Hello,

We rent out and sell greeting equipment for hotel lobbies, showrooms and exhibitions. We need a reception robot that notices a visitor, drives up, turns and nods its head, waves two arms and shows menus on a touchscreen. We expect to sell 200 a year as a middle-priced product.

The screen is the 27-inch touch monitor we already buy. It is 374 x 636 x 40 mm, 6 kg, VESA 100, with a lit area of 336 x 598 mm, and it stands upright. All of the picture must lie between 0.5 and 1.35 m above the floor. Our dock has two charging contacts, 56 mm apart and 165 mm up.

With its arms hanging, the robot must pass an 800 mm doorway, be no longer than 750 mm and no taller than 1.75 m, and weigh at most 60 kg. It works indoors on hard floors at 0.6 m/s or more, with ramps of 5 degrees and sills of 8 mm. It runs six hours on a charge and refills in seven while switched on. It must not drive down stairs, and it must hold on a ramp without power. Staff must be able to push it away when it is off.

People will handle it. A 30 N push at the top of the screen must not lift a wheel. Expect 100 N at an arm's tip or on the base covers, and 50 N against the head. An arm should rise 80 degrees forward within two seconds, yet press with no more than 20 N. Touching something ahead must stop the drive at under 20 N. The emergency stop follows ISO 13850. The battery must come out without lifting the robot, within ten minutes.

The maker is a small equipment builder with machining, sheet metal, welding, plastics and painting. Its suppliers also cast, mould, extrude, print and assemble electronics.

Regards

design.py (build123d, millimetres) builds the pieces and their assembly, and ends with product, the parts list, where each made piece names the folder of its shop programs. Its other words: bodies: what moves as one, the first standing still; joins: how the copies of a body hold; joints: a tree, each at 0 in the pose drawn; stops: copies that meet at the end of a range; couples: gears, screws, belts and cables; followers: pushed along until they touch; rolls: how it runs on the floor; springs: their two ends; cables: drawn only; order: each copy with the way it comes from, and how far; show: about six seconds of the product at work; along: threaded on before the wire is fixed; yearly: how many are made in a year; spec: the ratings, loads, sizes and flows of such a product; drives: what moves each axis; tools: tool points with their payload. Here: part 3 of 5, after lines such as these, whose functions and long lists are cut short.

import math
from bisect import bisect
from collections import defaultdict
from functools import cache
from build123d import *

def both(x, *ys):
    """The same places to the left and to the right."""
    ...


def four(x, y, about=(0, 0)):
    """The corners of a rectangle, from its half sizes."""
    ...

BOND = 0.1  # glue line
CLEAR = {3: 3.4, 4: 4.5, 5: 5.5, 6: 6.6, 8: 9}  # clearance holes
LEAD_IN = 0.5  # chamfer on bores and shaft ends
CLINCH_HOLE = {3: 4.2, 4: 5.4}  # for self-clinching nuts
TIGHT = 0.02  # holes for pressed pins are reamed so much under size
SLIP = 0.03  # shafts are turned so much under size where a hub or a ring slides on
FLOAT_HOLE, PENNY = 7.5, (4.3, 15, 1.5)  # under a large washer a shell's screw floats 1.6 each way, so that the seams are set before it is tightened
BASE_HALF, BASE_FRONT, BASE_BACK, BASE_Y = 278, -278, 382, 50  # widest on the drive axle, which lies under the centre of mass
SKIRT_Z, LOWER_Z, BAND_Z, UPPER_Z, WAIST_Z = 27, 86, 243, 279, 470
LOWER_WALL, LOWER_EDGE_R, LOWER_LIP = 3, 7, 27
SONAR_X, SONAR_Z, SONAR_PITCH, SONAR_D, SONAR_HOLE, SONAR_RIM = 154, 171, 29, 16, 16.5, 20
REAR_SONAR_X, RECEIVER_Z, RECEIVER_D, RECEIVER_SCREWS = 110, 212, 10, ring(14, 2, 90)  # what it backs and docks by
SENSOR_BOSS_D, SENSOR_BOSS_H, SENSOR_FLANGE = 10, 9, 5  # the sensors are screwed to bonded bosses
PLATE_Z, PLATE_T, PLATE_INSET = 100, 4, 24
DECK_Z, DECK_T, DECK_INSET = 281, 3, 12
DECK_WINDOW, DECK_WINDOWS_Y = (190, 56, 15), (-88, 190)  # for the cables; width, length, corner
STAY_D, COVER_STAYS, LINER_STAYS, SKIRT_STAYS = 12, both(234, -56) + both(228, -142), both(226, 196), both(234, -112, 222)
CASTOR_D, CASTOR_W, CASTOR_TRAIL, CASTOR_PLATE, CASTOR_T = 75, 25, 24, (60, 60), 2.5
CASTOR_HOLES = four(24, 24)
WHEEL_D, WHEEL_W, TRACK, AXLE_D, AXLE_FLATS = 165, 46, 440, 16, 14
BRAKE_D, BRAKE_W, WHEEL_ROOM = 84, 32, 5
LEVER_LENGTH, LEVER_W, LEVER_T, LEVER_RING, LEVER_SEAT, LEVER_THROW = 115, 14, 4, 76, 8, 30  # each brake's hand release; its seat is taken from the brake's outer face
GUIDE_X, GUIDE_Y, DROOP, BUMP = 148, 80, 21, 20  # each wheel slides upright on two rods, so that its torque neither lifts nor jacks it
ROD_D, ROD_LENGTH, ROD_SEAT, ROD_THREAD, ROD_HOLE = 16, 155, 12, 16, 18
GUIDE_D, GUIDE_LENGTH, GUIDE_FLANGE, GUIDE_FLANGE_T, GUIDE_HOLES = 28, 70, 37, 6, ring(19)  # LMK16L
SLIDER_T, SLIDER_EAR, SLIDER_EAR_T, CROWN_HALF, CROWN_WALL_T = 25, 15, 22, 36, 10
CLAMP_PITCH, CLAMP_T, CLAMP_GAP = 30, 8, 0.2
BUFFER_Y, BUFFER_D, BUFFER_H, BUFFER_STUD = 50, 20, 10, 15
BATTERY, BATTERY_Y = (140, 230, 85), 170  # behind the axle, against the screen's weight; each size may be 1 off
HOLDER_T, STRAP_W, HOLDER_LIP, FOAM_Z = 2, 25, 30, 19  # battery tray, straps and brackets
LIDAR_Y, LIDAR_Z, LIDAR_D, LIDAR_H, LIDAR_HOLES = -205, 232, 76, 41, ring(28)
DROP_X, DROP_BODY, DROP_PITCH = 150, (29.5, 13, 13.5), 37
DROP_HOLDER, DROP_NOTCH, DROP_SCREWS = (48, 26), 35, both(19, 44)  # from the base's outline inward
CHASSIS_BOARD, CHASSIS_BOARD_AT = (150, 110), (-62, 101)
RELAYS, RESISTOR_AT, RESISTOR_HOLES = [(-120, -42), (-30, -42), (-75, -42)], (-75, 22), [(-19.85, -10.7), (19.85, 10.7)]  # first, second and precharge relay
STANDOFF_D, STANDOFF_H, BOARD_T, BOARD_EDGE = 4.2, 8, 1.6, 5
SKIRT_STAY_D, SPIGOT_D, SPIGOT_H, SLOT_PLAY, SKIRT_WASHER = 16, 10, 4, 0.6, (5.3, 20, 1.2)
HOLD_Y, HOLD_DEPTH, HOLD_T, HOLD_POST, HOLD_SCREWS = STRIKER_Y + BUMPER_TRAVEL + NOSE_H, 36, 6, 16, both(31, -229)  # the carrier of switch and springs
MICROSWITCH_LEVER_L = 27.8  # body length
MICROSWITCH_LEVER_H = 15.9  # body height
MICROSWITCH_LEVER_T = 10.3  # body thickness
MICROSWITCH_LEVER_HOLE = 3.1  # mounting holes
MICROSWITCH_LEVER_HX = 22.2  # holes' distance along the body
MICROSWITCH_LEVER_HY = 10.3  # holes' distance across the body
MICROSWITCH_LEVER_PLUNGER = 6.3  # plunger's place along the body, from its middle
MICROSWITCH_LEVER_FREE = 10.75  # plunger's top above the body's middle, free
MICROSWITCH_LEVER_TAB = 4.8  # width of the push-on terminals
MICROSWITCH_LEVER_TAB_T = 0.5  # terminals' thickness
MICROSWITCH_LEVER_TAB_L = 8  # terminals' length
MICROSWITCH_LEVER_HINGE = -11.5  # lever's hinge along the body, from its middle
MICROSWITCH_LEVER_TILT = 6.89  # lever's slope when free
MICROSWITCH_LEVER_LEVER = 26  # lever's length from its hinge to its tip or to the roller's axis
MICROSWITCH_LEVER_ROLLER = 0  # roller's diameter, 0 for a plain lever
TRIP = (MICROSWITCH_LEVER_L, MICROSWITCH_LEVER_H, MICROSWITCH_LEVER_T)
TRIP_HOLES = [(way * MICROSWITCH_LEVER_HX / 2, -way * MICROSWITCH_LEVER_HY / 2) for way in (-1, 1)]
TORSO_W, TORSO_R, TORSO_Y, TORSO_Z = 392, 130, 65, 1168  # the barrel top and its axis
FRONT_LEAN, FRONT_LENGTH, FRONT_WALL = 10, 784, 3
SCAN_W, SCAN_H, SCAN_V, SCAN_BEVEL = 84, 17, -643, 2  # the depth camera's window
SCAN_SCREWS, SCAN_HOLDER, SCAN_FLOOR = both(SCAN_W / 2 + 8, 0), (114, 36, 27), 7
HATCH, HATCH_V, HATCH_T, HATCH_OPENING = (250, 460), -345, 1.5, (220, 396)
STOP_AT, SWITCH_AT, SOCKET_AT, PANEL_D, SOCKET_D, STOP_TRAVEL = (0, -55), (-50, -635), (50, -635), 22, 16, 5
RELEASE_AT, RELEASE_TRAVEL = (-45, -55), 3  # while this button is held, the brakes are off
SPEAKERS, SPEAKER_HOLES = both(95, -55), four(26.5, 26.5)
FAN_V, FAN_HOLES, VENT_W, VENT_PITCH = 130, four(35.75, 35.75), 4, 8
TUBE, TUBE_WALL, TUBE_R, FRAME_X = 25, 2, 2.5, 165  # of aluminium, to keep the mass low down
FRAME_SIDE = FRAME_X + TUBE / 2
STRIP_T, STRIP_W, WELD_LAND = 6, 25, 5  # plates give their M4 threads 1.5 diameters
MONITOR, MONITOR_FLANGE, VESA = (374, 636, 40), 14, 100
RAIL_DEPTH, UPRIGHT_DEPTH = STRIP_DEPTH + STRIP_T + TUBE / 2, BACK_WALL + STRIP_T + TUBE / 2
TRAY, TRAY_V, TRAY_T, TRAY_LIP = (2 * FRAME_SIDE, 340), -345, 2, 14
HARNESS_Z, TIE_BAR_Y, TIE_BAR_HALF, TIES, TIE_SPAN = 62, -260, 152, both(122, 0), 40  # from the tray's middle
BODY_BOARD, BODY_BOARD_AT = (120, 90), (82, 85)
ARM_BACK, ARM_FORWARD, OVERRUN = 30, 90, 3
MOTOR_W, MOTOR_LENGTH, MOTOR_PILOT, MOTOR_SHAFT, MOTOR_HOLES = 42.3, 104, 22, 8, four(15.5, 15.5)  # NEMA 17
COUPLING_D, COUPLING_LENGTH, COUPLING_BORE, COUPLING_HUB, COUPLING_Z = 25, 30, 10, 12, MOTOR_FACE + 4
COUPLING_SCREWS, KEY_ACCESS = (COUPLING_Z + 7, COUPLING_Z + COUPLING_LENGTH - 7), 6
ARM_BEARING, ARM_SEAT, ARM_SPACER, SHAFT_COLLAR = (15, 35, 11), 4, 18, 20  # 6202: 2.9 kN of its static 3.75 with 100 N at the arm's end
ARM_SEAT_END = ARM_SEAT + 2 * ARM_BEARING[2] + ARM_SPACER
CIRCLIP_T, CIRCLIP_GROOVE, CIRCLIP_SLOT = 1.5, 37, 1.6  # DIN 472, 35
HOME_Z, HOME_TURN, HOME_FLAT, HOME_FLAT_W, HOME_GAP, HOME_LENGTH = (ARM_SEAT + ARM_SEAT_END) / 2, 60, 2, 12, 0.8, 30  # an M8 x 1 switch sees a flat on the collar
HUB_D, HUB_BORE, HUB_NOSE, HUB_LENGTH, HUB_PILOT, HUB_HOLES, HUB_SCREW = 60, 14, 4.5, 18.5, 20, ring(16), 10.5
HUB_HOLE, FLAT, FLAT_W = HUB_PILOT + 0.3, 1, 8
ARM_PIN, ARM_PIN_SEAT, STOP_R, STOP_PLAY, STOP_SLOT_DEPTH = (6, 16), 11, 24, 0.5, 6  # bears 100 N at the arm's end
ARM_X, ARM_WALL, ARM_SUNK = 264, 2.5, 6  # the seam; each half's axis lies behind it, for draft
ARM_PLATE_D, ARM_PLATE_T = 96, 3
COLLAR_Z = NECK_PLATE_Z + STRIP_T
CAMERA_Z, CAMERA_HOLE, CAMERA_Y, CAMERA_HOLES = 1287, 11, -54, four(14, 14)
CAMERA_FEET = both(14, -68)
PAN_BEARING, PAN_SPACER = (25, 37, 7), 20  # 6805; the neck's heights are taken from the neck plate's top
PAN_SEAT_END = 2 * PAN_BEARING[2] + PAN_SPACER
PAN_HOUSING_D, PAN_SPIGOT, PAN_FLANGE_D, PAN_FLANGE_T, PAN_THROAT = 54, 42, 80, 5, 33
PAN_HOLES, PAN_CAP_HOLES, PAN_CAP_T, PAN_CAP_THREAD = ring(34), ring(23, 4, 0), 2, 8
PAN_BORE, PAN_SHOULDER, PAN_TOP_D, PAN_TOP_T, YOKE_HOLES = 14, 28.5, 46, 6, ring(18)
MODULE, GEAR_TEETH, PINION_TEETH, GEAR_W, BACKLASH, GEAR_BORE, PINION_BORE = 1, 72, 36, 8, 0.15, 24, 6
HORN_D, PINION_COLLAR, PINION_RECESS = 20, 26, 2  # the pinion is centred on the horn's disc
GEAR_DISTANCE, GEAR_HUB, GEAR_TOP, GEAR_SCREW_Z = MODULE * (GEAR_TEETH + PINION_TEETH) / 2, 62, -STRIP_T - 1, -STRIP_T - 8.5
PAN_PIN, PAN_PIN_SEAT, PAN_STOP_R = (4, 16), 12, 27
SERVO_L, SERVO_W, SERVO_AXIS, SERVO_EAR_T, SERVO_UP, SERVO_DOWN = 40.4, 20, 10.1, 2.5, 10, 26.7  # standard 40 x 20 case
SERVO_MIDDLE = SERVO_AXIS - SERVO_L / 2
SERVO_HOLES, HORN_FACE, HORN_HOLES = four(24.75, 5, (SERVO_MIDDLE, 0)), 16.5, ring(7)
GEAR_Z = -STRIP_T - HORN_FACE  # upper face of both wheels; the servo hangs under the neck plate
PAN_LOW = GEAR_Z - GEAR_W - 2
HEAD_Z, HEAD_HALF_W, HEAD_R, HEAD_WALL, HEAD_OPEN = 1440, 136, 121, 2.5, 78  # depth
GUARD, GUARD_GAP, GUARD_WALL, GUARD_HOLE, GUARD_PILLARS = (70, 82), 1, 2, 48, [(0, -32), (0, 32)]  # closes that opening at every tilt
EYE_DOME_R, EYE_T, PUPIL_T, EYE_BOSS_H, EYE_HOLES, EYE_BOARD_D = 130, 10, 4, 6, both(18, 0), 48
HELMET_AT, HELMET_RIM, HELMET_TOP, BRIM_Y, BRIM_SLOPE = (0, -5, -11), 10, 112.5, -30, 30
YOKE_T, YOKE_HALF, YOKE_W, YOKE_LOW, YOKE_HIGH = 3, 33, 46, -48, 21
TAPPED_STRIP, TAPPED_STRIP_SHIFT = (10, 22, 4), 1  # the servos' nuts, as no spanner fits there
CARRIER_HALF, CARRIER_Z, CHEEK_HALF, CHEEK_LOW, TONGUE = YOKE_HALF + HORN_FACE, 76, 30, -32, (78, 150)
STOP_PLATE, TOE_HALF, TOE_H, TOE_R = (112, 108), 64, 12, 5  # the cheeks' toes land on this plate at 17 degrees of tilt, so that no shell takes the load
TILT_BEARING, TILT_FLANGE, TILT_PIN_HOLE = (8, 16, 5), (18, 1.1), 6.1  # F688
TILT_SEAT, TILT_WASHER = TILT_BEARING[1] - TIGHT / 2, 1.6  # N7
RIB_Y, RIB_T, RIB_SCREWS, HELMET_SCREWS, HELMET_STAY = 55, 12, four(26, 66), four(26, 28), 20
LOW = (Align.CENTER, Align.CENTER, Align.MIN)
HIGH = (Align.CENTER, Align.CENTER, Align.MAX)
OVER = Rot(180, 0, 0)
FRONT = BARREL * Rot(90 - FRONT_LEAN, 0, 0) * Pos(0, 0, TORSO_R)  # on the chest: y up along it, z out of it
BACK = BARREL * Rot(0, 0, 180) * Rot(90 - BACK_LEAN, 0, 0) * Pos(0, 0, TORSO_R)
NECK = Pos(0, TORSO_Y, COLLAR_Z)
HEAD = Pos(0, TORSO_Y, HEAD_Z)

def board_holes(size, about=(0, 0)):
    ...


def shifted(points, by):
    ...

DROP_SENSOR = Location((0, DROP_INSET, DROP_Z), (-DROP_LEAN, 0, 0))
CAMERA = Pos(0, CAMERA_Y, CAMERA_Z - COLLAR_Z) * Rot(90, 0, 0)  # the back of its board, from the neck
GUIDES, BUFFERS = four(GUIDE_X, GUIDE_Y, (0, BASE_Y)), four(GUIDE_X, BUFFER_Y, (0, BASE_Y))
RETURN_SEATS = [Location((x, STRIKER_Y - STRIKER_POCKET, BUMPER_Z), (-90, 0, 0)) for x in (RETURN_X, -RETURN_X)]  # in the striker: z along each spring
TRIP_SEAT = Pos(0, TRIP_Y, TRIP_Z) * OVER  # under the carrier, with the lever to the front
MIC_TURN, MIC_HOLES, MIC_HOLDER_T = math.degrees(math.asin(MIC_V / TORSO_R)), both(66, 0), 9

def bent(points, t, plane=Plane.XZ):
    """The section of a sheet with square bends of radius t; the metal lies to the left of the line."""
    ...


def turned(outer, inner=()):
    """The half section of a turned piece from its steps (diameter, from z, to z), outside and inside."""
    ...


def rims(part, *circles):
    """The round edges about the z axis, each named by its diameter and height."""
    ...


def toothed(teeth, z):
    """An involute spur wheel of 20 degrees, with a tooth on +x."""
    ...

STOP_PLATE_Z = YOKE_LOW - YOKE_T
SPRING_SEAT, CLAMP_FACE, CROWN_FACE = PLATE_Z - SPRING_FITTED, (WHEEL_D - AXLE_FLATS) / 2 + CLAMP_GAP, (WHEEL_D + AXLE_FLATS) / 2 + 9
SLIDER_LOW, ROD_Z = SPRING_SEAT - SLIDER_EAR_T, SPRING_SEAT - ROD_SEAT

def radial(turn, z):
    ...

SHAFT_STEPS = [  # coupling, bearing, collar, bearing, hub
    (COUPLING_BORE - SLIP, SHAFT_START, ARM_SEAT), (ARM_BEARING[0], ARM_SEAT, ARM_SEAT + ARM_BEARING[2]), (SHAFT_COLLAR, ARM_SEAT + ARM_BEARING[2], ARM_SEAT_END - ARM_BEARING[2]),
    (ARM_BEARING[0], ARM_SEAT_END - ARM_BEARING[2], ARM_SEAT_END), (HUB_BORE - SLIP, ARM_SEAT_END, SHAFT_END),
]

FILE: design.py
SHAFT_FLATS = [(COUPLING_BORE / 2 - FLAT, COUPLING_SCREWS[1], FLAT_W), (SHAFT_COLLAR / 2 - HOME_FLAT, HOME_Z, HOME_FLAT_W), (HUB_BORE / 2 - FLAT, ARM_SEAT_END + HUB_SCREW, FLAT_W)]


def make_shoulder_shaft():
    """Each bearing is pressed against the collar by its inner ring, on the bench."""
    with BuildPart() as p:
        revolve(turned(SHAFT_STEPS), Axis.Z)
        chamfer(rims(p.part, SHAFT_STEPS[0][:2], SHAFT_STEPS[1][:2], SHAFT_STEPS[3][::2], SHAFT_STEPS[4][::2]), LEAD_IN)
        for x, z, width in SHAFT_FLATS:
            with Locations((x, 0, z)):
                Box(SHAFT_COLLAR, SHAFT_COLLAR, width, align=(Align.MIN, Align.CENTER, Align.CENTER), mode=Mode.SUBTRACT)
    return p.part


STOP_REACH = (ARM_BACK + ARM_FORWARD) / 2 + OVERRUN


def stop_slot():
    with BuildSketch(Plane.XY.offset(HUB_NOSE)) as s:
        SlotArc(Edge.make_circle(STOP_R, start_angle=180 - STOP_REACH, end_angle=180 + STOP_REACH), ARM_PIN[0] + STOP_PLAY)
    return s.sketch


def make_arm_hub():
    top = HUB_LENGTH + ARM_WALL + ARM_PLATE_T
    with BuildPart() as p:
        revolve(turned([(SHAFT_COLLAR, 0, HUB_NOSE), (HUB_D, HUB_NOSE, HUB_LENGTH), (HUB_PILOT, HUB_LENGTH, top)], [(HUB_BORE, 0, top)]), Axis.Z)
        chamfer(rims(p.part, (HUB_PILOT, top), (HUB_D, HUB_LENGTH), (HUB_D, HUB_NOSE)), LEAD_IN)
        extrude(stop_slot(), STOP_SLOT_DEPTH, dir=(0, 0, 1), mode=Mode.SUBTRACT)
        with Locations(*HUB_HOLES):
            Hole(2)
        with Locations(Location((0, 0, HUB_SCREW), (0, 90, 0))):
            Cylinder(3, HUB_D, align=LOW, mode=Mode.SUBTRACT)
    return p.part


# ================================================================ neck
def make_neck_housing():
    d = PAN_BEARING[1]
    outer = [(PAN_SPIGOT, -STRIP_T, 0), (PAN_FLANGE_D, 0, PAN_FLANGE_T), (PAN_HOUSING_D, PAN_FLANGE_T, PAN_SEAT_END)]
    with BuildPart() as p:
        revolve(turned(outer, [(PAN_THROAT, -STRIP_T, 0), (d, 0, PAN_SEAT_END)]), Axis.Z)
        chamfer(rims(p.part, (PAN_SPIGOT, -STRIP_T), (d, PAN_SEAT_END), (PAN_HOUSING_D, PAN_SEAT_END)), LEAD_IN)
        with Locations(*PAN_HOLES):
            Hole(CLEAR[4] / 2)
        with Locations(Pos(0, 0, PAN_SEAT_END)), Locations(*PAN_CAP_HOLES):
            Hole(1.5, PAN_CAP_THREAD)
    return p.part


def make_neck_spacer():
    """Between the outer rings; its bore keeps the inner spacer in line until the shaft is in."""
    return sleeve(PAN_SHOULDER + 1.5, (PAN_BEARING[1] - 0.2, 0, PAN_SPACER))


def make_inner_spacer():
    """Between the inner rings: it backs the upper one while the shaft is pressed in, so that no ball takes the press."""
    return sleeve(PAN_BEARING[0] + 0.3, (PAN_SHOULDER, 0, PAN_SPACER))


def make_bearing_cap():
    with BuildPart() as p:
        with BuildSketch():
            Circle(PAN_HOUSING_D / 2 + 1)
            Circle(PAN_THROAT / 2, mode=Mode.SUBTRACT)
            with Locations(*PAN_CAP_HOLES):
                Circle(CLEAR[3] / 2, mode=Mode.SUBTRACT)
        extrude(amount=PAN_CAP_T)
    return p.part


PAN_TOP = HEAD_Z + STOP_PLATE_Z - COLLAR_Z
PAN_STEPS = [  # only the upper bearing's seat is tight
    (GEAR_BORE - SLIP, PAN_LOW, 0), (PAN_BEARING[0] - SLIP, 0, PAN_SEAT_END - PAN_BEARING[2]), (PAN_BEARING[0], PAN_SEAT_END - PAN_BEARING[2], PAN_SEAT_END),
    (PAN_SHOULDER, PAN_SEAT_END, PAN_TOP - PAN_TOP_T), (PAN_TOP_D, PAN_TOP - PAN_TOP_T, PAN_TOP),
]


def make_neck_shaft():
    with BuildPart() as p:
        revolve(turned(PAN_STEPS, [(PAN_BORE, PAN_LOW, PAN_TOP)]), Axis.Z)
        chamfer(rims(p.part, PAN_STEPS[0][:2], (PAN_TOP_D, PAN_TOP)), LEAD_IN)
        chamfer(rims(p.part, PAN_STEPS[1][:2]), LEAD_IN - 0.01)
        with Locations((GEAR_BORE / 2, 0, GEAR_SCREW_Z)):
            Box(2 * FLAT, 20, FLAT_W, mode=Mode.SUBTRACT)
        with Locations(Pos(0, 0, PAN_TOP)), Locations(*YOKE_HOLES):
            Hole(2, PAN_TOP_T)
    return p.part


def make_neck_gear():
    low = GEAR_Z - GEAR_W
    with BuildPart() as p:
        extrude(toothed(GEAR_TEETH, low), GEAR_W)
        revolve(turned([(GEAR_HUB, GEAR_Z, GEAR_TOP), (PAN_SHOULDER, GEAR_TOP, 0)]), Axis.Z)
        Hole(GEAR_BORE / 2)
        with Locations((0, -PAN_STOP_R, GEAR_TOP)):
            Hole((PAN_PIN[0] - TIGHT) / 2, PAN_PIN_SEAT)
        with Locations(Location((0, 0, GEAR_SCREW_Z), (0, 90, 0))):
            Cylinder(3, GEAR_HUB, align=LOW, mode=Mode.SUBTRACT)
    return p.part


def make_neck_pinion():
    with BuildPart() as p:
        extrude(toothed(PINION_TEETH, 0), GEAR_W)
        revolve(turned([(PINION_COLLAR, GEAR_W, GEAR_W + PINION_RECESS)], [(HORN_D, GEAR_W, GEAR_W + PINION_RECESS)]), Axis.Z)
        Hole(PINION_BORE / 2)
        with Locations(*HORN_HOLES):
            Hole(CLEAR[3] / 2)
    return p.part


TILT_SERVO = Location(Plane((YOKE_HALF, 0, 0), x_dir=(0, 0, 1), z_dir=(1, 0, 0)))  # in the head, its long end down
TILT_PIN = Location((-YOKE_HALF, 0, 0), (0, -90, 0))


def make_neck_yoke():
    with BuildPart() as p:
        extrude(bent([(-YOKE_HALF, YOKE_HIGH), (-YOKE_HALF, YOKE_LOW), (YOKE_HALF, YOKE_LOW), (YOKE_HALF, YOKE_HIGH)], YOKE_T), YOKE_W / 2, both=True)
        fillet(p.edges().filter_by(Axis.X).group_by(Axis.Z)[-1], 8)
        Hole(PAN_BORE / 2 + 0.2)
        with Locations(*YOKE_HOLES):
            Hole(CLEAR[4] / 2)
        with Locations(TILT_SERVO):
            with Locations((SERVO_MIDDLE, 0)):
                Box(SERVO_L + 0.6, SERVO_W + 0.6, 4 * YOKE_T, mode=Mode.SUBTRACT)
            with Locations(*SERVO_HOLES):
                Hole(CLEAR[4] / 2, 2 * YOKE_T)
        with Locations(TILT_PIN):
            Hole(TILT_PIN_HOLE / 2, 2 * YOKE_T)
    return p.part


def make_stop_plate():
    """Under the yoke; it stops the tilt, and carries the throat's guard."""
    with BuildPart() as p:
        with BuildSketch():
            RectangleRounded(*STOP_PLATE, 4)
            for d, places in {PAN_BORE + 0.4: [(0, 0)], CLEAR[4]: YOKE_HOLES, CLEAR[3]: GUARD_PILLARS}.items():
                with Locations(*places):
                    Circle(d / 2, mode=Mode.SUBTRACT)
        extrude(amount=YOKE_T)
    return p.part


def make_tapped_strip():
    with BuildPart() as p:
        with BuildSketch():
            with Locations((TAPPED_STRIP_SHIFT, 0)):
                RectangleRounded(*TAPPED_STRIP[:2], 2)
            with Locations(*[(0, y) for _, y in SERVO_HOLES[:2]]):
                Circle(2, mode=Mode.SUBTRACT)
        extrude(amount=TAPPED_STRIP[2])
    return p.part


def make_head_carrier():
    """A bridge over the yoke, with a tongue to each head shell and two toes on each cheek."""
    toe = [(TOE_HALF, CHEEK_LOW), (TOE_HALF, CHEEK_LOW + TOE_H), (CHEEK_HALF, 0)]
    with BuildPart() as p:
        extrude(bent([(-CARRIER_HALF, CHEEK_LOW), (-CARRIER_HALF, CARRIER_Z), (CARRIER_HALF, CARRIER_Z), (CARRIER_HALF, CHEEK_LOW)], YOKE_T), CHEEK_HALF, both=True)
        with BuildSketch(*[Plane.YZ.offset(side * (CARRIER_HALF + YOKE_T / 2)) for side in (1, -1)]) as toes:
            Polygon(*toe, *[(-y, z) for y, z in toe[::-1]], align=None)
            fillet([v for v in toes.vertices() if abs(v.X) > CHEEK_HALF + 1], TOE_R)
        extrude(amount=YOKE_T / 2, both=True)
        with BuildSketch(Plane.XY.offset(CARRIER_Z)):
            RectangleRounded(*TONGUE, 12)
        extrude(amount=YOKE_T)
        for d, places in {FLOAT_HOLE: RIB_SCREWS, CLINCH_HOLE[4]: HELMET_SCREWS, 30: [(0, 0)]}.items():
            with Locations(Pos(0, 0, CARRIER_Z)), Locations(*places):
                Hole(d / 2, 2 * YOKE_T)
        with Locations(TILT_SERVO * Pos(0, 0, HORN_FACE)):
            Hole(3.25, 2 * YOKE_T)
            with Locations(*HORN_HOLES):
                Hole(CLEAR[3] / 2, 2 * YOKE_T)
        with Locations(TILT_PIN * Pos(0, 0, HORN_FACE)):
            Hole(TILT_SEAT / 2, 2 * YOKE_T)
    return p.part


CAMERA_WALL = CAMERA_Y + STANDOFF_H  # the back of the bracket's upright


def make_camera_bracket():
    with BuildPart() as p:
        extrude(bent([(CAMERA_FEET[0][1] - 7, 0), (CAMERA_WALL, 0), (CAMERA_WALL, CAMERA_Z - COLLAR_Z + 18.5)], HOLDER_T, Plane.YZ), 23, both=True)
        with Locations(*CAMERA_FEET):
            Hole(CLEAR[4] / 2)
        with Locations(CAMERA):
            Hole(8, 20)
            with Locations(*CAMERA_HOLES):
                Hole(STANDOFF_D / 2, 20)
    return p.part


# ================================================================ circuit boards, bare
def bare_board(size):
    with BuildPart() as p:
        with BuildSketch():
            RectangleRounded(*size, 3)
            with Locations(*board_holes(size)):
                Circle(1.6, mode=Mode.SUBTRACT)
        extrude(amount=BOARD_T)
    return p.part


def make_chassis_board():
    return bare_board(CHASSIS_BOARD)


def make_body_board():
    return bare_board(BODY_BOARD)


def make_eye_board():
    with BuildPart() as p:
        Cylinder(EYE_BOARD_D / 2, BOARD_T, align=LOW)
        with Locations(*EYE_HOLES):
            Hole(1.6)
    return p.part


# ================================================================ standard parts
NUTS = {3: (5.5, 2.4), 4: (7, 3.2), 6: (10, 5.2)}  # across flats, height
CAP_HEADS = {3: (5.5, 2.5), 4: (7, 3), 5: (8.5, 4), 6: (10, 5), 8: (13, 6)}  # ISO 4762: diameter, key
BUTTON_HEADS = {3: (5.7, 1.65, 2), 4: (7.6, 2.2, 2.5), 5: (9.5, 2.75, 3)}  # ISO 7380: diameter, height, key
LOCK_NUTS, CLINCH_NUTS = {3: 4, 4: 5, 6: 7}, {3: (6.3, 1.5), 4: (7.9, 2)}  # ISO 10511: height; body and its height
PAN_HEADS = {2.9: (5.5, 2.4), 4.2: (8, 3.5)}


def hexagon(across, z=0):
    with BuildSketch(Plane.XY.offset(z)) as s:
        RegularPolygon(across / 2, 6, major_radius=False)
    return s.sketch


@cache
def cap_screw(d, length):
    head, key = CAP_HEADS[d]
    with BuildPart() as p:
        revolve(turned([(d, -length, 0), (head, 0, d)]), Axis.Z)
        extrude(hexagon(key, d), -0.55 * d, mode=Mode.SUBTRACT)
    return p.part


@cache
def button_screw(d, length):
    head, high, key = BUTTON_HEADS[d]
    with BuildPart() as p:
        Cylinder(d / 2, length, align=HIGH)
        Cone(head / 2, key * 0.7, high, align=LOW)
        extrude(hexagon(key, high), -0.6 * high, mode=Mode.SUBTRACT)
    return p.part


@cache
def tapping_screw(d, length):
    head, high = PAN_HEADS[d]
    with BuildPart() as p:
        revolve(turned([(d, 0.8 * d - length, 0), (head, 0, high)]), Axis.Z)
        chamfer(rims(p.part, (head, high)), 0.4 * high)
        with Locations((0, 0, -length)):
            Cone(0.1 * d, d / 2, 0.8 * d, align=LOW)
        with Locations((0, 0, high)):
            Box(d, 0.2 * d, high, mode=Mode.SUBTRACT)
            Box(0.2 * d, d, high, mode=Mode.SUBTRACT)
    return p.part


def set_screw(d, length):
    with BuildPart() as p:
        Cylinder(d / 2, length, align=HIGH)
        chamfer(rims(p.part, (d, -length)), 0.12 * d)
        extrude(hexagon(d / 2), -0.4 * length, mode=Mode.SUBTRACT)
    return p.part


def shoulder_screw(d, length, thread, thread_length, head, high):
    """ISO 7379; z = 0 is the end of its shoulder."""
    with BuildPart() as p:
        revolve(turned([(thread, -thread_length, 0), (d - 0.03, 0, length), (head, length, length + high)]), Axis.Z)
        extrude(hexagon(d / 2, length + high), -0.6 * high, mode=Mode.SUBTRACT)
    return p.part


@cache
def nut(d, across=None, high=None):
    with BuildPart() as p:
        extrude(hexagon(across or NUTS[d][0]), high or NUTS[d][1])
        Hole(d / 2)
    return p.part


@cache
def lock_nut(d):
    across, high = NUTS[d]
    with BuildPart() as p:
        extrude(hexagon(across), high)
        with Locations((0, 0, high)):
            Cone(0.47 * across, 0.4 * across, LOCK_NUTS[d] - high, align=LOW)
        Hole(d / 2)
    return p.part


def clinch_nut(d):
    body, high = CLINCH_NUTS[d]
    return sleeve(d, (CLINCH_HOLE[d], -0.9, 0), (body, 0, high))


def grommet(bore, hole, t):
    """The sheet lies between z = 0 and t."""
    return sleeve(bore, (hole + 1.5, -2, 0), (hole, 0, t), (hole + 4, t, t + 1.5))


def make_edge_strip():
    """Rubber channel, cut from the roll and laid round a window of the deck."""
    width, length, r = DECK_WINDOW
    with BuildPart() as p:
        for lap, z, high in ((0.7, -1.2, 1.2), (0, 0, DECK_T), (3, DECK_T, 1.5)):
            with BuildSketch(Plane.XY.offset(z)):
                RectangleRounded(width + 2 * lap, length + 2 * lap, r + lap)
                RectangleRounded(width - 6, length - 6, r - 3, mode=Mode.SUBTRACT)
            extrude(amount=high)
    return p.part


def make_cable_tie():
    """Drawn closed round the bar, whose top is z = 0, and the cables on it."""
    with BuildPart() as p:
        with BuildSketch(Plane.XZ):
            with Locations((0, 3.5 - TRAY_T / 2)):
                RectangleRounded(TIE_SPAN + 1.3, 9.6 + TRAY_T, 1.5)
                RectangleRounded(TIE_SPAN - 1.3, 7 + TRAY_T, 0.2, mode=Mode.SUBTRACT)
        extrude(amount=2.4, both=True)
        with Locations((0, 0, 7)):
            Box(8, 8, 6, align=LOW)
    return p.part


def sleeve(bore, *steps):
    """Washers, bushes and bearing rings."""
    with BuildPart() as p:
        revolve(turned(steps, [(bore, -99, 99)] if bore else []), Axis.Z)
    return p.part


def dowel(d, length):
    with BuildPart() as p:
        Cylinder(d / 2, length, align=LOW)
        chamfer(p.edges().filter_by(GeomType.CIRCLE), 0.1 * d)
    return p.part


def inner_ring(bearing):
    d, outside, width = bearing
    return sleeve(d, (d + 0.32 * (outside - d), 0, width))


def outer_ring(bearing, *flange):
    d, outside, width = bearing
    return sleeve(d + 0.32 * (outside - d) + 0.1, (outside, 0, width), *flange)


def make_circlip():
    with BuildPart() as p:
        with BuildSketch():
            Circle(CIRCLIP_GROOVE / 2)
            Circle(CIRCLIP_GROOVE / 2 - 3.4, mode=Mode.SUBTRACT)
            with Locations((0, -CIRCLIP_GROOVE / 2)):
                Rectangle(5.4, 10, mode=Mode.SUBTRACT)
        extrude(amount=CIRCLIP_T)
    return p.part


def make_helmet_stay():
    with BuildPart() as p:
        extrude(hexagon(7), HELMET_STAY)
        Cylinder(2, 8, align=HIGH)
        with Locations((0, 0, HELMET_STAY)):
            Hole(2, 9)
    return p.part


def make_buffer():
    with BuildPart() as p:
        Cone(BUFFER_D / 2 - 1, BUFFER_D / 2, BUFFER_H, align=HIGH)
        Cylinder(3, BUFFER_STUD, align=LOW)
    return p.part


def make_thumb_screw():
    return sleeve(0, (4, -8, 0), (8, 0, 6), (16, 6, 9.5))


def make_guide_rod():
    with BuildPart() as p:
        revolve(turned([(ROD_D - 0.01, 0, ROD_LENGTH)], [(8, 0, ROD_THREAD), (8, ROD_LENGTH - ROD_THREAD, ROD_LENGTH)]), Axis.Z)
        chamfer(rims(p.part, (ROD_D - 0.01, 0), (ROD_D - 0.01, ROD_LENGTH)), LEAD_IN)
    return p.part


def make_guide_bush():
    with BuildPart() as p:
        with BuildSketch():
            RectangleRounded(GUIDE_FLANGE, GUIDE_FLANGE, 5)
        extrude(amount=GUIDE_FLANGE_T)
        Cylinder(GUIDE_D / 2, GUIDE_LENGTH, align=LOW)
        Hole(ROD_D / 2 + 0.02)
        with Locations(*GUIDE_HOLES):
            Hole(CLEAR[4] / 2)
    return p.part


def make_coupling():
    """Two hubs and the spider between them, drawn as one"""
    top = COUPLING_Z + COUPLING_LENGTH
    with BuildPart() as p:
        revolve(turned([(COUPLING_D, COUPLING_Z, top)], [(MOTOR_SHAFT + SLIP, COUPLING_Z, top), (COUPLING_BORE, top - COUPLING_HUB - 1, top)]), Axis.Z)
        with Locations(*[radial(0, z) for z in COUPLING_SCREWS]):
            Cylinder(2.5, COUPLING_D, align=LOW, mode=Mode.SUBTRACT)
    return p.part

def make_ring_terminal():
    with BuildPart() as p:
        Cylinder(4.5, 0.8, align=LOW)
        with Locations((0, 7, 0)):
            Box(4, 8, 0.8, align=LOW)
        with Locations(Location((0, 15, 2.5), (90, 0, 0))):
            Cylinder(2.5, 11)
        Hole(2.65)
    return p.part


CASTOR_AXLE = Location((-CASTOR_TRAIL, 0, CASTOR_D / 2 - PLATE_Z), (90, 0, 0))


def make_castor_plate():
    with BuildPart() as p:
        with BuildSketch():
            RectangleRounded(*CASTOR_PLATE, 6)
            with Locations(*CASTOR_HOLES):
                Circle(3.15, mode=Mode.SUBTRACT)
        extrude(amount=-CASTOR_T)
        revolve(turned([(40, -6.8, -CASTOR_T), (10, -14.2, -6.8), (14, -16.5, -14.2)]), Axis.Z)  # upper race and king pin
    return p.part


def make_castor_fork():
    with BuildPart() as p:
        with BuildSketch(Plane.XZ):
            with Locations((-CASTOR_TRAIL, CASTOR_D / 2 - PLATE_Z)):
                Circle(10)
            with Locations((0, -16)):
                Rectangle(42, 9)
            make_hull()
        extrude(amount=16 + CASTOR_T, both=True)
        with Locations((0, 0, -14)):
            Box(200, 32, 200, align=HIGH, mode=Mode.SUBTRACT)
        revolve(turned([(44, -11.5, -7)]), Axis.Z)  # lower race
        Hole(5.1, 20)
        with Locations(CASTOR_AXLE):
            Cylinder(4, 32 + 2 * CASTOR_T)
    return p.part


def make_castor_wheel():
    with BuildPart() as p:
        with Locations(CASTOR_AXLE):
            Cylinder(CASTOR_D / 2, CASTOR_W)
            fillet(p.edges().filter_by(GeomType.CIRCLE), 4)
            Cylinder(9, 31.6)
            Hole(4.1)
    return p.part


AXLE_SHOULDER = GUIDE_X + SLIDER_T / 2 - TRACK / 2
AXLE_END, BRAKE_FACE = AXLE_SHOULDER - SLIDER_T - 3, -WHEEL_W / 2 - 1
LEVER_Z = BRAKE_FACE - LEVER_SEAT


def make_hub_motor_axle():
    """z points outward from the wheel's middle; the flats face x."""
    with BuildPart() as p:
        with BuildSketch(Plane.XY.offset(AXLE_END)):
            Circle(AXLE_D / 2)
            Rectangle(AXLE_FLATS, AXLE_D, mode=Mode.INTERSECT)
        extrude(amount=AXLE_SHOULDER - AXLE_END)
        revolve(turned([(22, AXLE_SHOULDER, -18), (110, -18, 18)]), Axis.Z)  # shoulder and stator
    return p.part


def make_wheel_brake():
    """Sits on the axle, inboard of the wheel; its springs clamp the rotor's disc whenever its coil has no current."""
    with BuildPart() as p:
        revolve(turned([(BRAKE_D, BRAKE_FACE - BRAKE_W, BRAKE_FACE)], [(22, BRAKE_FACE - BRAKE_W, BRAKE_FACE)]), Axis.Z)
        chamfer(rims(p.part, (BRAKE_D, BRAKE_FACE - BRAKE_W)), 2)
        groove = (LEVER_Z - LEVER_T / 2 - 0.1, LEVER_Z + LEVER_T / 2 + 0.1)
        revolve(turned([(BRAKE_D, *groove)], [(LEVER_RING - 0.1, *groove)]), Axis.Z, mode=Mode.SUBTRACT)
    return p.part


def make_brake_lever():
    """Pulled back, its ramps lift the brake's armature and a detent keeps it there; it points along x."""
    with BuildPart() as p:
        with BuildSketch(Plane.XY.offset(LEVER_Z)):
            Circle(BRAKE_D / 2)
            Rectangle(LEVER_LENGTH, LEVER_W, align=(Align.MIN, Align.CENTER))
            with Locations((LEVER_LENGTH, 0)):
                Circle(12)
            Circle(LEVER_RING / 2, mode=Mode.SUBTRACT)
        extrude(amount=LEVER_T / 2, both=True)
    return p.part


def make_hub_motor_rotor():
    with BuildPart() as p:
        revolve(turned([(128, -WHEEL_W / 2, WHEEL_W / 2)], [(22.1, -WHEEL_W, -18), (111, -18.2, 18.2)]), Axis.Z)
        chamfer(rims(p.part, (128, WHEEL_W / 2), (128, -WHEEL_W / 2)), 2)
    return p.part


def make_hub_motor_tyre():
    with BuildPart() as p:
        revolve(turned([(WHEEL_D, 1 - WHEEL_W / 2, WHEEL_W / 2 - 1)], [(128, -WHEEL_W, WHEEL_W)]), Axis.Z)
        fillet(rims(p.part, (WHEEL_D, 1 - WHEEL_W / 2), (WHEEL_D, WHEEL_W / 2 - 1)), 10)
    return p.part


def make_shoulder_motor():
    """Flange, gearhead, stepper and encoder cap."""
    with BuildPart() as p:
        for z, length in ((0, 8), (-34, 54), (-88.5, MOTOR_LENGTH - 88.5)):
            with BuildSketch(Plane.XY.offset(z)) as square:
                Rectangle(MOTOR_W, MOTOR_W)
                chamfer(square.vertices(), 3)
            extrude(amount=-length)
        revolve(turned([(40, -90, -8), (MOTOR_PILOT, 0, 2)]), Axis.Z)
        Hole(MOTOR_SHAFT / 2 + 0.05, 10)
        with Locations(*MOTOR_HOLES):
            Hole(1.5, 8)
    return p.part


def make_shoulder_motor_shaft():
    with BuildPart() as p:
        revolve(turned([(MOTOR_SHAFT, -9.9, 16)]), Axis.Z)
        with Locations((MOTOR_SHAFT / 2, 0, 4)):
            Box(2 * FLAT, 10, 20, align=LOW, mode=Mode.SUBTRACT)
    return p.part


def make_servo_case():
    with BuildPart() as p:
        with BuildSketch(Plane.XY.offset(-SERVO_DOWN)):
            with Locations((SERVO_MIDDLE, 0)):
                RectangleRounded(SERVO_L, SERVO_W, 1)
        extrude(amount=SERVO_DOWN + SERVO_UP)
        with BuildSketch():
            with Locations((SERVO_MIDDLE, 0)):
                RectangleRounded(56, SERVO_W - 1, 1.5)
            with Locations(*SERVO_HOLES):
                Circle(2.2, mode=Mode.SUBTRACT)
        extrude(amount=SERVO_EAR_T)
        with Locations((0, 0, SERVO_UP)):
            Cylinder(6.5, 1.6, align=LOW)
            Hole(3, 3)
    return p.part


def make_servo_horn():
    """Splined output with its aluminium disc."""
    with BuildPart() as p:
        revolve(turned([(5.9, SERVO_UP - 2.9, SERVO_UP + 2), (9, SERVO_UP + 2, HORN_FACE - 3), (HORN_D - SLIP, HORN_FACE - 3, HORN_FACE)]), Axis.Z)
        with Locations(*HORN_HOLES):
            Hole(1.5)
    return p.part


def make_monitor():
    """Open-frame touch monitor; the glass lies on z = 0. VESA 100."""
    with BuildPart() as p:
        with BuildSketch():
            RectangleRounded(*MONITOR[:2], 4)
        extrude(amount=-MONITOR_FLANGE)
        with BuildSketch():
            RectangleRounded(MONITOR[0] - 20, MONITOR[1] - 30, 6)
        extrude(amount=-MONITOR[2])
        with Locations(Pos(0, 0, -MONITOR[2])), Locations(*four(VESA / 2, VESA / 2)):
            Hole(2, 10)
    return p.part


def make_battery():
    with BuildPart() as p:
        Box(*BATTERY, align=LOW)
        fillet(p.edges(), 4)
        with Locations((0, BATTERY[1] / 2 - 20, BATTERY[2])):
            Box(24, 12, 10, align=LOW)  # keyed socket
    return p.part


def flanged_box(size, holes, fins=0):
    """A cased unit on a base plate with M4 clearance holes."""
    reach = max(abs(x) for x, _ in holes) + 6
    with BuildPart() as p:
        Box(2 * reach, size[1], 2, align=LOW)
        with Locations(*holes):
            Hole(CLEAR[4] / 2)
        Box(*size, align=LOW)
        if fins:
            with Locations((0, 0, size[2])), GridLocations(size[0] / (fins + 1), 0, fins, 1):
                Box(3, size[1], 10, mode=Mode.SUBTRACT)
    return p.part


def make_precharge_resistor():
    """The usual 50 W case."""
    with BuildPart() as p:
        Box(49, 28, 2, align=LOW)
        Box(49, 14.2, 14.8, align=LOW)
        with Locations(*RESISTOR_HOLES):
            Hole(1.6)
    return p.part


def make_relay():
    with BuildPart() as p:
        Box(14, 16, 2, align=LOW)
        Hole(CLEAR[4] / 2)
        with Locations((0, 22, 0)):
            Box(30, 30, 42, align=LOW)
    return p.part


def computer(size):
    """A single-board computer with its heat sink and a row of sockets."""
    with BuildPart() as p:
        add(bare_board(size))
        with Locations((0, 5, BOARD_T)):
            Box(50, 44, 3, align=LOW)
            with GridLocations(6, 0, 9, 1):
                Box(2, 44, 18, align=LOW)
        with Locations((0, 9 - size[1] / 2, BOARD_T)), GridLocations(21, 0, 5, 1):
            Box(16, 18, 14, align=LOW)
    return p.part


def make_lidar():
    with BuildPart() as p:
        revolve(turned([(LIDAR_D, 0, 20), (LIDAR_D - 6, 20, LIDAR_H)]), Axis.Z)
        fillet(rims(p.part, (LIDAR_D - 6, LIDAR_H)), 4)
        with Locations(*LIDAR_HOLES):
            Hole(1.5, 7)
    return p.part


SONAR_SEAT = LOWER_WALL + BOND + SENSOR_BOSS_H


def make_sonar():
    with BuildPart() as p:
        with GridLocations(0, SONAR_PITCH, 1, 2):
            Cylinder(SONAR_D / 2, SONAR_SEAT, align=HIGH)
            Hole(SONAR_D / 2 - 1.5, 1)
        with Locations((0, 0, -SONAR_SEAT)):
            Box(22, SONAR_PITCH + 22, SENSOR_FLANGE, align=HIGH)
        Hole(1.6)
    return p.part


def make_drop_sensor():
    with BuildPart() as p:
        with BuildSketch():
            SlotOverall(DROP_PITCH + 7.5, 7.5)
            with GridLocations(DROP_PITCH, 0, 2, 1):
                Circle(1.6, mode=Mode.SUBTRACT)
        extrude(amount=-2)
        Box(*DROP_BODY, align=HIGH)
    return p.part


def make_dock_receiver():
    with BuildPart() as p:
        Cylinder(RECEIVER_D / 2, SONAR_SEAT, align=HIGH)
        with Locations((0, 0, -SONAR_SEAT)):
            Box(16, 2 * RECEIVER_SCREWS[0][1] + SENSOR_BOSS_D, SENSOR_FLANGE, align=HIGH)
        with Locations(*RECEIVER_SCREWS):
            Hole(1.6)
    return p.part


DEPTH_CAMERA = (SCAN_W + 4, SCAN_H + 7, 25)


def make_depth_camera():
    with BuildPart() as p:
        Box(*DEPTH_CAMERA, align=HIGH)
        with Locations((0, 0, -SENSOR_BOSS_H)):
            Box(2 * SCAN_SCREWS[0][0] + SENSOR_BOSS_D, DEPTH_CAMERA[1], SENSOR_FLANGE, align=HIGH)
        with Locations(*SCAN_SCREWS):
            Hole(1.6)
    return p.part


def make_microphones():
    with BuildPart() as p:
        Box(2 * MIC_HOLES[0][0] + 10, 16, BOARD_T, align=HIGH)
        Box(30, 10, 5, align=HIGH)
        with Locations(*MIC_HOLES):
            Hole(1.6)
    return p.part


def make_camera():
    with BuildPart() as p:
        Box(33, 33, BOARD_T, align=LOW)
        Box(17, 17, 8, align=LOW)
        Cylinder(7, 20, align=LOW)  # M12 lens
        Cylinder(CAMERA_HOLE / 2 - 1, 22.5, align=LOW)
        with Locations(*CAMERA_HOLES):
            Hole(1.6)
    return p.part


def make_speaker():
    """The flange's front lies on z = 0."""
    with BuildPart() as p:
        with BuildSketch():
            RectangleRounded(66, 66, 8)
            with Locations(*SPEAKER_HOLES):
                Circle(1.8, mode=Mode.SUBTRACT)
        extrude(amount=-3)
        with Locations((0, 0, -3)):
            Cone(18, 30, 19, align=HIGH)
        with Locations((0, 0, -22)):
            Cylinder(22.5, 14, align=HIGH)
        Cone(10, 28, 12, align=HIGH, mode=Mode.SUBTRACT)
    return p.part


def make_fan():
    with BuildPart() as p:
        with BuildSketch():
            RectangleRounded(80, 80, 4)
            Circle(38.2, mode=Mode.SUBTRACT)
            Circle(17.5)
            with Locations(*FAN_HOLES):
                Circle(2.15, mode=Mode.SUBTRACT)
        extrude(amount=25)
        Box(78, 3, 3, align=LOW)
        Box(3, 78, 3, align=LOW)
        with Locations((0, 0, 14)), PolarLocations(26, 7):
            Box(20, 18, 1, rotation=(50, 0, 0))
    return p.part


def make_stop_button():
    with BuildPart() as p:
        revolve(turned([(PANEL_D, -13, 0), (29.5, 0, 11)], [(18.3, 10 - STOP_TRAVEL, 11)]), Axis.Z)
        fillet(rims(p.part, (29.5, 11)), 1.2)
    return p.part


def make_stop_head():
    with BuildPart() as p:
        revolve(turned([(18, 10.2, 20), (40, 20, 39)]), Axis.Z)
        fillet(rims(p.part, (40, 39)), 9.5)
        fillet(rims(p.part, (40, 20)), 1.5)
    return p.part


def make_stop_nut():
    with BuildPart() as p:
        with BuildSketch(Plane.XY.offset(-2)):
            Circle(14.5)
            Circle(PANEL_D / 2, mode=Mode.SUBTRACT)
            with PolarLocations(14.5, 12):
                Circle(1.45, mode=Mode.SUBTRACT)
        extrude(amount=-6)
    return p.part


def make_stop_contacts():
    with BuildPart() as p:
        with BuildSketch(Plane.XY.offset(-13)):
            RectangleRounded(29.5, 29.5, 2)
        extrude(amount=-6)
        with Locations((0, 0, -19)), GridLocations(10, 0, 2, 1):
            Box(9.7, 38, 28, align=HIGH)
        with Locations((0, 0, -39)), GridLocations(10, 38, 2, 2):
            Box(4.5, 12, 4.5, mode=Mode.SUBTRACT)  # wire entries
        with Locations((0, 0, -47)), GridLocations(10, 28, 2, 2):
            Cylinder(3.25, 2, mode=Mode.SUBTRACT)  # terminal screws
    return p.part


def make_main_switch():
    with BuildPart() as p:
        revolve(turned([(19, -34, -16), (PANEL_D, -16, 0), (25, 0, 2), (17, 2, 3.5)]), Axis.Z)
        chamfer(rims(p.part, (25, 2)), 1)
    return p.part


def make_release_button():
    with BuildPart() as p:
        revolve(turned([(20, -34, -16), (PANEL_D, -16, 0), (25, 0, 2.2)], [(17.2, -0.4 - RELEASE_TRAVEL, 2.2)]), Axis.Z)
        chamfer(rims(p.part, (25, 2.2)), 0.8)
    return p.part


def make_microswitch_lever_body():
    mid = MICROSWITCH_LEVER_T / 2
    with BuildPart() as body:
        with Locations((0, 0, mid)):
            Box(MICROSWITCH_LEVER_L, MICROSWITCH_LEVER_H, MICROSWITCH_LEVER_T)
        fillet(body.edges().filter_by(Axis.Z), 1)
        with Locations(*[(MICROSWITCH_LEVER_HINGE, MICROSWITCH_LEVER_H / 2 + 0.2, z) for z in (1.2, MICROSWITCH_LEVER_T - 1.2)]):
            Box(3, 2, 2.4)  # ears that hold the lever's pin
        with Locations((MICROSWITCH_LEVER_HINGE, MICROSWITCH_LEVER_H / 2 + 0.25, mid)):
            Cylinder(0.8, MICROSWITCH_LEVER_T - 2, mode=Mode.SUBTRACT)
        with Locations(*[(s * MICROSWITCH_LEVER_HX / 2, -s * MICROSWITCH_LEVER_HY / 2, mid) for s in (-1, 1)]):
            Cylinder(MICROSWITCH_LEVER_HOLE / 2, MICROSWITCH_LEVER_T, mode=Mode.SUBTRACT)
        with Locations((0, 0, MICROSWITCH_LEVER_T)):
            Box(14, 8, 0.5, mode=Mode.SUBTRACT)  # the sunk field for the ratings
        with Locations(Location((MICROSWITCH_LEVER_PLUNGER, MICROSWITCH_LEVER_H / 2, mid), (90, 0, 0))):
            Cylinder(2, 12, mode=Mode.SUBTRACT)
        with Locations((-9, -MICROSWITCH_LEVER_H / 2 - MICROSWITCH_LEVER_TAB_L / 2 + 0.5, mid)):
            Box(MICROSWITCH_LEVER_TAB_T, MICROSWITCH_LEVER_TAB_L + 1, MICROSWITCH_LEVER_TAB)  # common
        with Locations(*[(MICROSWITCH_LEVER_L / 2 + MICROSWITCH_LEVER_TAB_L / 2 - 0.5, y, mid) for y in (4.5, -1.5)]):
            Box(MICROSWITCH_LEVER_TAB_L + 1, MICROSWITCH_LEVER_TAB_T, MICROSWITCH_LEVER_TAB)  # normally closed, normally open
        with Locations(Location((-9, -MICROSWITCH_LEVER_H / 2 - MICROSWITCH_LEVER_TAB_L + 3, mid), (0, 90, 0))):
            Cylinder(0.8, 3, mode=Mode.SUBTRACT)
        with Locations(Location((MICROSWITCH_LEVER_L / 2 + MICROSWITCH_LEVER_TAB_L - 3, 1.5, mid), (90, 0, 0))):
            Cylinder(0.8, 9, mode=Mode.SUBTRACT)
    return body.part


def make_microswitch_lever_lever():
    hinge, mid = MICROSWITCH_LEVER_H / 2 + 0.25, MICROSWITCH_LEVER_T / 2
    with BuildPart() as lever:
        with Locations((MICROSWITCH_LEVER_HINGE, hinge, mid)):
            Cylinder(0.7, MICROSWITCH_LEVER_T - 2.2)  # the pin that it swings on
        with Locations(Location((MICROSWITCH_LEVER_HINGE, hinge, mid), (0, 0, MICROSWITCH_LEVER_TILT))):
            with Locations((MICROSWITCH_LEVER_LEVER / 2, 0.65, 0)):
                Box(MICROSWITCH_LEVER_LEVER, 0.5, 4.4)
            if MICROSWITCH_LEVER_ROLLER:
                with Locations(*[(MICROSWITCH_LEVER_LEVER, 0.4 + MICROSWITCH_LEVER_ROLLER / 4 + 0.5, z) for z in (-1.95, 1.95)]):
                    Box(3, MICROSWITCH_LEVER_ROLLER / 2 + 1, 0.5)  # cheeks
                with Locations((MICROSWITCH_LEVER_LEVER, 1.2 + MICROSWITCH_LEVER_ROLLER / 2, 0)):
                    Cylinder(MICROSWITCH_LEVER_ROLLER / 2, 3.2)  # the roller, which turns on its rivet
                    Cylinder(0.8, 5)
        with Locations(Location((MICROSWITCH_LEVER_PLUNGER, MICROSWITCH_LEVER_FREE + 0.1, mid), (90, 0, 0))):
            Cylinder(1.5, 4, align=(Align.CENTER, Align.CENTER, Align.MIN))  # the plunger, which goes down with the lever
    return lever.part


def make_charge_socket():
    with BuildPart() as p:
        revolve(turned([(SOCKET_D, -16, 0), (19, 0, 6)], [(13, -2, 6)]), Axis.Z)
        with Locations((0, 0, -2)), PolarLocations(3.5, 3):
            Cylinder(0.9, 7, align=LOW)
    return p.part


# ================================================================ where each copy sits, in the order of assembly
# Screws that go into metal without a lock nut are set with medium thread locker.
# Bearing journals are k5, and bushes, standoffs and clinch nuts are sold oversize, ribbed or knurled: they are drawn at their nominal size
PLACES, BODIES, JOINS = defaultdict(list), defaultdict(list, chassis=[]), []
UP, DOWN, SIDES = (0, 0, 1), (0, 0, -1), {"left": 1, "right": -1}


def last(name):
    """The newest copy of a piece; a copy's own name stands for itself."""
    return f"{name}-{len(PLACES[name])}" if name in PLACES else name


def way_of(at, way=UP):
    return [round(v, 6) for v in (at * Pos(way)).position - at.position]


def place_of(at, point=(0, 0, 0)):
    return [round(v, 3) for v in (at * Pos(point)).position]


def spots(frame, points, z=0, turn=Rot()):
    return [frame * Pos(x, y, z) * turn for x, y in points]


def put(name, places, way=UP, travel=40, body="chassis", then=(), **joins):
    """Places copies of a piece and gives their steps. Way: the side they come from, in the piece's own frame; then: further moves, outward."""
    steps = defaultdict(list)
    for at in places if isinstance(places, list) else [places]:
        PLACES[name].append(at)
        BODIES[body].append(last(name))
        JOINS.extend([last(name), last(other), how] for how, others in joins.items() for other in others.split(", "))
        steps[tuple(way_of(at, way))].append(last(name))
    return [{"put": copies, **({"path": [[travel * v for v in side], *then]} if then else {"from": list(side), "travel": travel})} for side, copies in steps.items()]


def unit(*parts):
    """The parts of a bought unit go in together."""
    return [{**parts[0][0], "put": [copy for steps in parts for copy in steps[0]["put"]]}]


def group(name, steps, way=UP, travel=100, path=None):
    """Built aside, then put in as one."""
    return [{"group": name, "steps": steps}, {"put": [f"@{name}"], **({"path": path} if path else {"from": list(way), "travel": travel})}]


WORLD = Location()
PLATE, DECK = Pos(0, 0, PLATE_Z), Pos(0, 0, DECK_Z)
TRAY_FRAME = FRONT * Pos(0, TRAY_V, -RAIL_DEPTH - TUBE / 2) * Rot(0, 180, 0)
TIE_BAR = TRAY_FRAME * Pos(0, TIE_BAR_Y)
MIC_FRAME = FRONT * Pos(0, 0, -TORSO_R) * Rot(-MIC_TURN, 0, 0) * Pos(0, 0, TORSO_R - FRONT_WALL - BOND - MIC_HOLDER_T)
SCAN_FRAME = FRONT * Pos(0, SCAN_V, -FRONT_WALL - BOND)
HATCH_FRAME, STOP_FRAME, RELEASE_FRAME = BACK * Pos(0, HATCH_V), BACK * Pos(STOP_AT), BACK * Pos(RELEASE_AT)
PAN_SERVO = NECK * Pos(0, GEAR_DISTANCE, -STRIP_T) * OVER
PINION = NECK * Pos(0, GEAR_DISTANCE, GEAR_Z - GEAR_W) * Rot(0, 0, 180 / PINION_TEETH)
HELMET = HEAD * Pos(HELMET_AT)
RADIAL = Rot(0, 90, 0)  # turns a screw's head toward +x


def outward(side, x, y, z):
    return Pos(side * x, y, z) * Rot(0, side * 90, 0)


def upright(side, y, z):
    """A plate on the frame's side: x to the back, y up."""
    return Pos(side * (FRAME_SIDE + STRIP_T / 2) - STRIP_T / 2, y, z) * Plane.YZ.location


def floating(screw, places, body="chassis", **way):
    """A shell's screws, each on its large washer."""
    return [*put("Large washer M4", places, body=body, **way), *put(screw, [at * Pos(0, 0, PENNY[2]) for at in places], body=body, **way)]


def servo_nuts(face, way, body):
    return put("Tapped strip", [face * Pos(SERVO_MIDDLE, 0) * Rot(0, 0, a) * Pos(SERVO_HOLES[0][0] - SERVO_MIDDLE, 0) for a in (0, 180)], way, body=body)


def castor(k, x, y):
    at = PLATE * Pos(x, y) * Rot(0, 0, -90)
    return [
        *unit(put("Castor plate", at, DOWN), put("Castor fork", at, body=f"castor fork {k}"), put("Castor wheel", at, body=f"castor wheel {k}")),
        *put("Screw M6x16", spots(at, CASTOR_HOLES, PLATE_T)),
        *put("Lock nut M6", spots(at, CASTOR_HOLES, -CASTOR_T, OVER), travel=PLATE_Z),
    ]


def wheel_drive(name, side):
    """The bushes' screws are tightened with the rods in them. The wheel comes out downward, by two screws."""
    slider, wheel, hub = f"{name} slider", f"{name} wheel", outward(side, TRACK / 2, BASE_Y, WHEEL_D / 2)
    rods, clamp = [q for q in GUIDES if side * q[0] > 0], Pos(side * GUIDE_X, BASE_Y, (WHEEL_D - AXLE_FLATS) / 2) * Rot(180, 0, 90)
    return [
        *put("Buffer", spots(PLATE, [q for q in BUFFERS if side * q[0] > 0]), DOWN),
        *put("Guide bush", spots(PLATE, rods, PLATE_T)),
        *put("Screw M4x10", spots(PLATE, [q for at in rods for q in shifted(GUIDE_HOLES, at)], PLATE_T + GUIDE_FLANGE_T), travel=GUIDE_LENGTH + 10),
        *group(slider, [
            *put("Wheel slider", Pos(side * GUIDE_X, BASE_Y, 0) * Plane.YZ.location, body=slider),
            *put("Guide rod", spots(WORLD, rods, ROD_Z), body=slider),
            *put("Screw M8x20", spots(WORLD, rods, SLIDER_LOW, OVER), body=slider),
            *put("Wheel spring", spots(WORLD, rods, SPRING_SEAT), travel=ROD_LENGTH),
        ], DOWN, ROD_LENGTH),
        *put("Droop ring", spots(PLATE, rods, PLATE_T + GUIDE_LENGTH)),
        *put("Large washer M8", spots(WORLD, rods, ROD_Z + ROD_LENGTH), body=slider),
        *put("Screw M8x16", spots(WORLD, rods, ROD_Z + ROD_LENGTH + 2), body=slider),
        *unit(
            put("Hub motor axle", hub, (side, 0, 0), 200, slider),
            put("Wheel brake", hub, body=slider),
            put("Brake lever", hub * Rot(0, 0, 90 + 90 * side), body=f"{name} brake lever"),
            put("Hub motor rotor", hub, body=wheel),
            put("Tyre", hub, body=wheel),
        ),
        *put("Axle clamp", clamp, body=slider),
        *put("Screw M6x20", spots(clamp, both(CLAMP_PITCH / 2, 0), CLAMP_T), body=slider),
    ]


def board_on(name, frame, size, about):
    return [*put(name, frame * Pos(*about, STANDOFF_H)), *put("Screw M3x6", spots(frame, board_holes(size, about), STANDOFF_H + BOARD_T))]


def on_bosses(cover, sensor, places, screws=((0, 0),)):
    """Sensors that look out through the lower cover."""
    return [
        *put("Sensor boss", [q for at in places for q in spots(at, screws, -LOWER_WALL - BOND)], DOWN, glue=cover),
        *put(sensor, places, DOWN),
        *put("Tapping screw 2.9x13", [q for at in places for q in spots(at, screws, -SONAR_SEAT - SENSOR_FLANGE, OVER)]),
    ]


def drop_sensor(at):
    return [
        *put("Drop holder", at),
        *put("Tapping screw 2.9x9.5", spots(at, DROP_SCREWS, DECK_Z, OVER)),
        *put("Drop sensor", at * DROP_SENSOR),
        *put("Tapping screw 2.9x9.5", spots(at * DROP_SENSOR, both(DROP_PITCH / 2, 0))),
    ]


def bumper():
    """The carrier goes in last, from below and then forward, with its springs into the striker's pockets."""
    return [
        *group("skirt", [*put("Skirt", WORLD, body="bumper"), *put("Striker", WORLD, (0, 1, 0), body="bumper", glue="Skirt")], DOWN),
        *put("Large washer M5", spots(WORLD, SKIRT_STAYS, SKIRT_Z, OVER)),
        *put("Button screw M5x12", spots(WORLD, SKIRT_STAYS, SKIRT_Z - SKIRT_WASHER[2], OVER)),
        *group("bumper carrier", [
            *put("Bumper carrier", WORLD),
            *unit(put("Bumper switch", TRIP_SEAT), put("Bumper switch lever", TRIP_SEAT, body="bumper lever")),
            *put("Tapping screw 2.9x19", spots(TRIP_SEAT, TRIP_HOLES, TRIP[2])),
            *put("Bumper spring", RETURN_SEATS, DOWN),
        ], path=[[0, 15, 0], [0, 0, -PLATE_Z]]),
        *floating("Screw M4x12", spots(PLATE, HOLD_SCREWS, -HOLD_T, OVER), travel=PLATE_Z),
    ]


def padded(name, at, *pads, **way):
    """A part of the battery's holder, with its foam pads stuck on first."""
    return group(f"{name.lower()} {len(PLACES[name]) + 1}", [*put(name, at), *[step for pad in pads for step in put("Battery pad", at * pad, glue=name)]], **way)
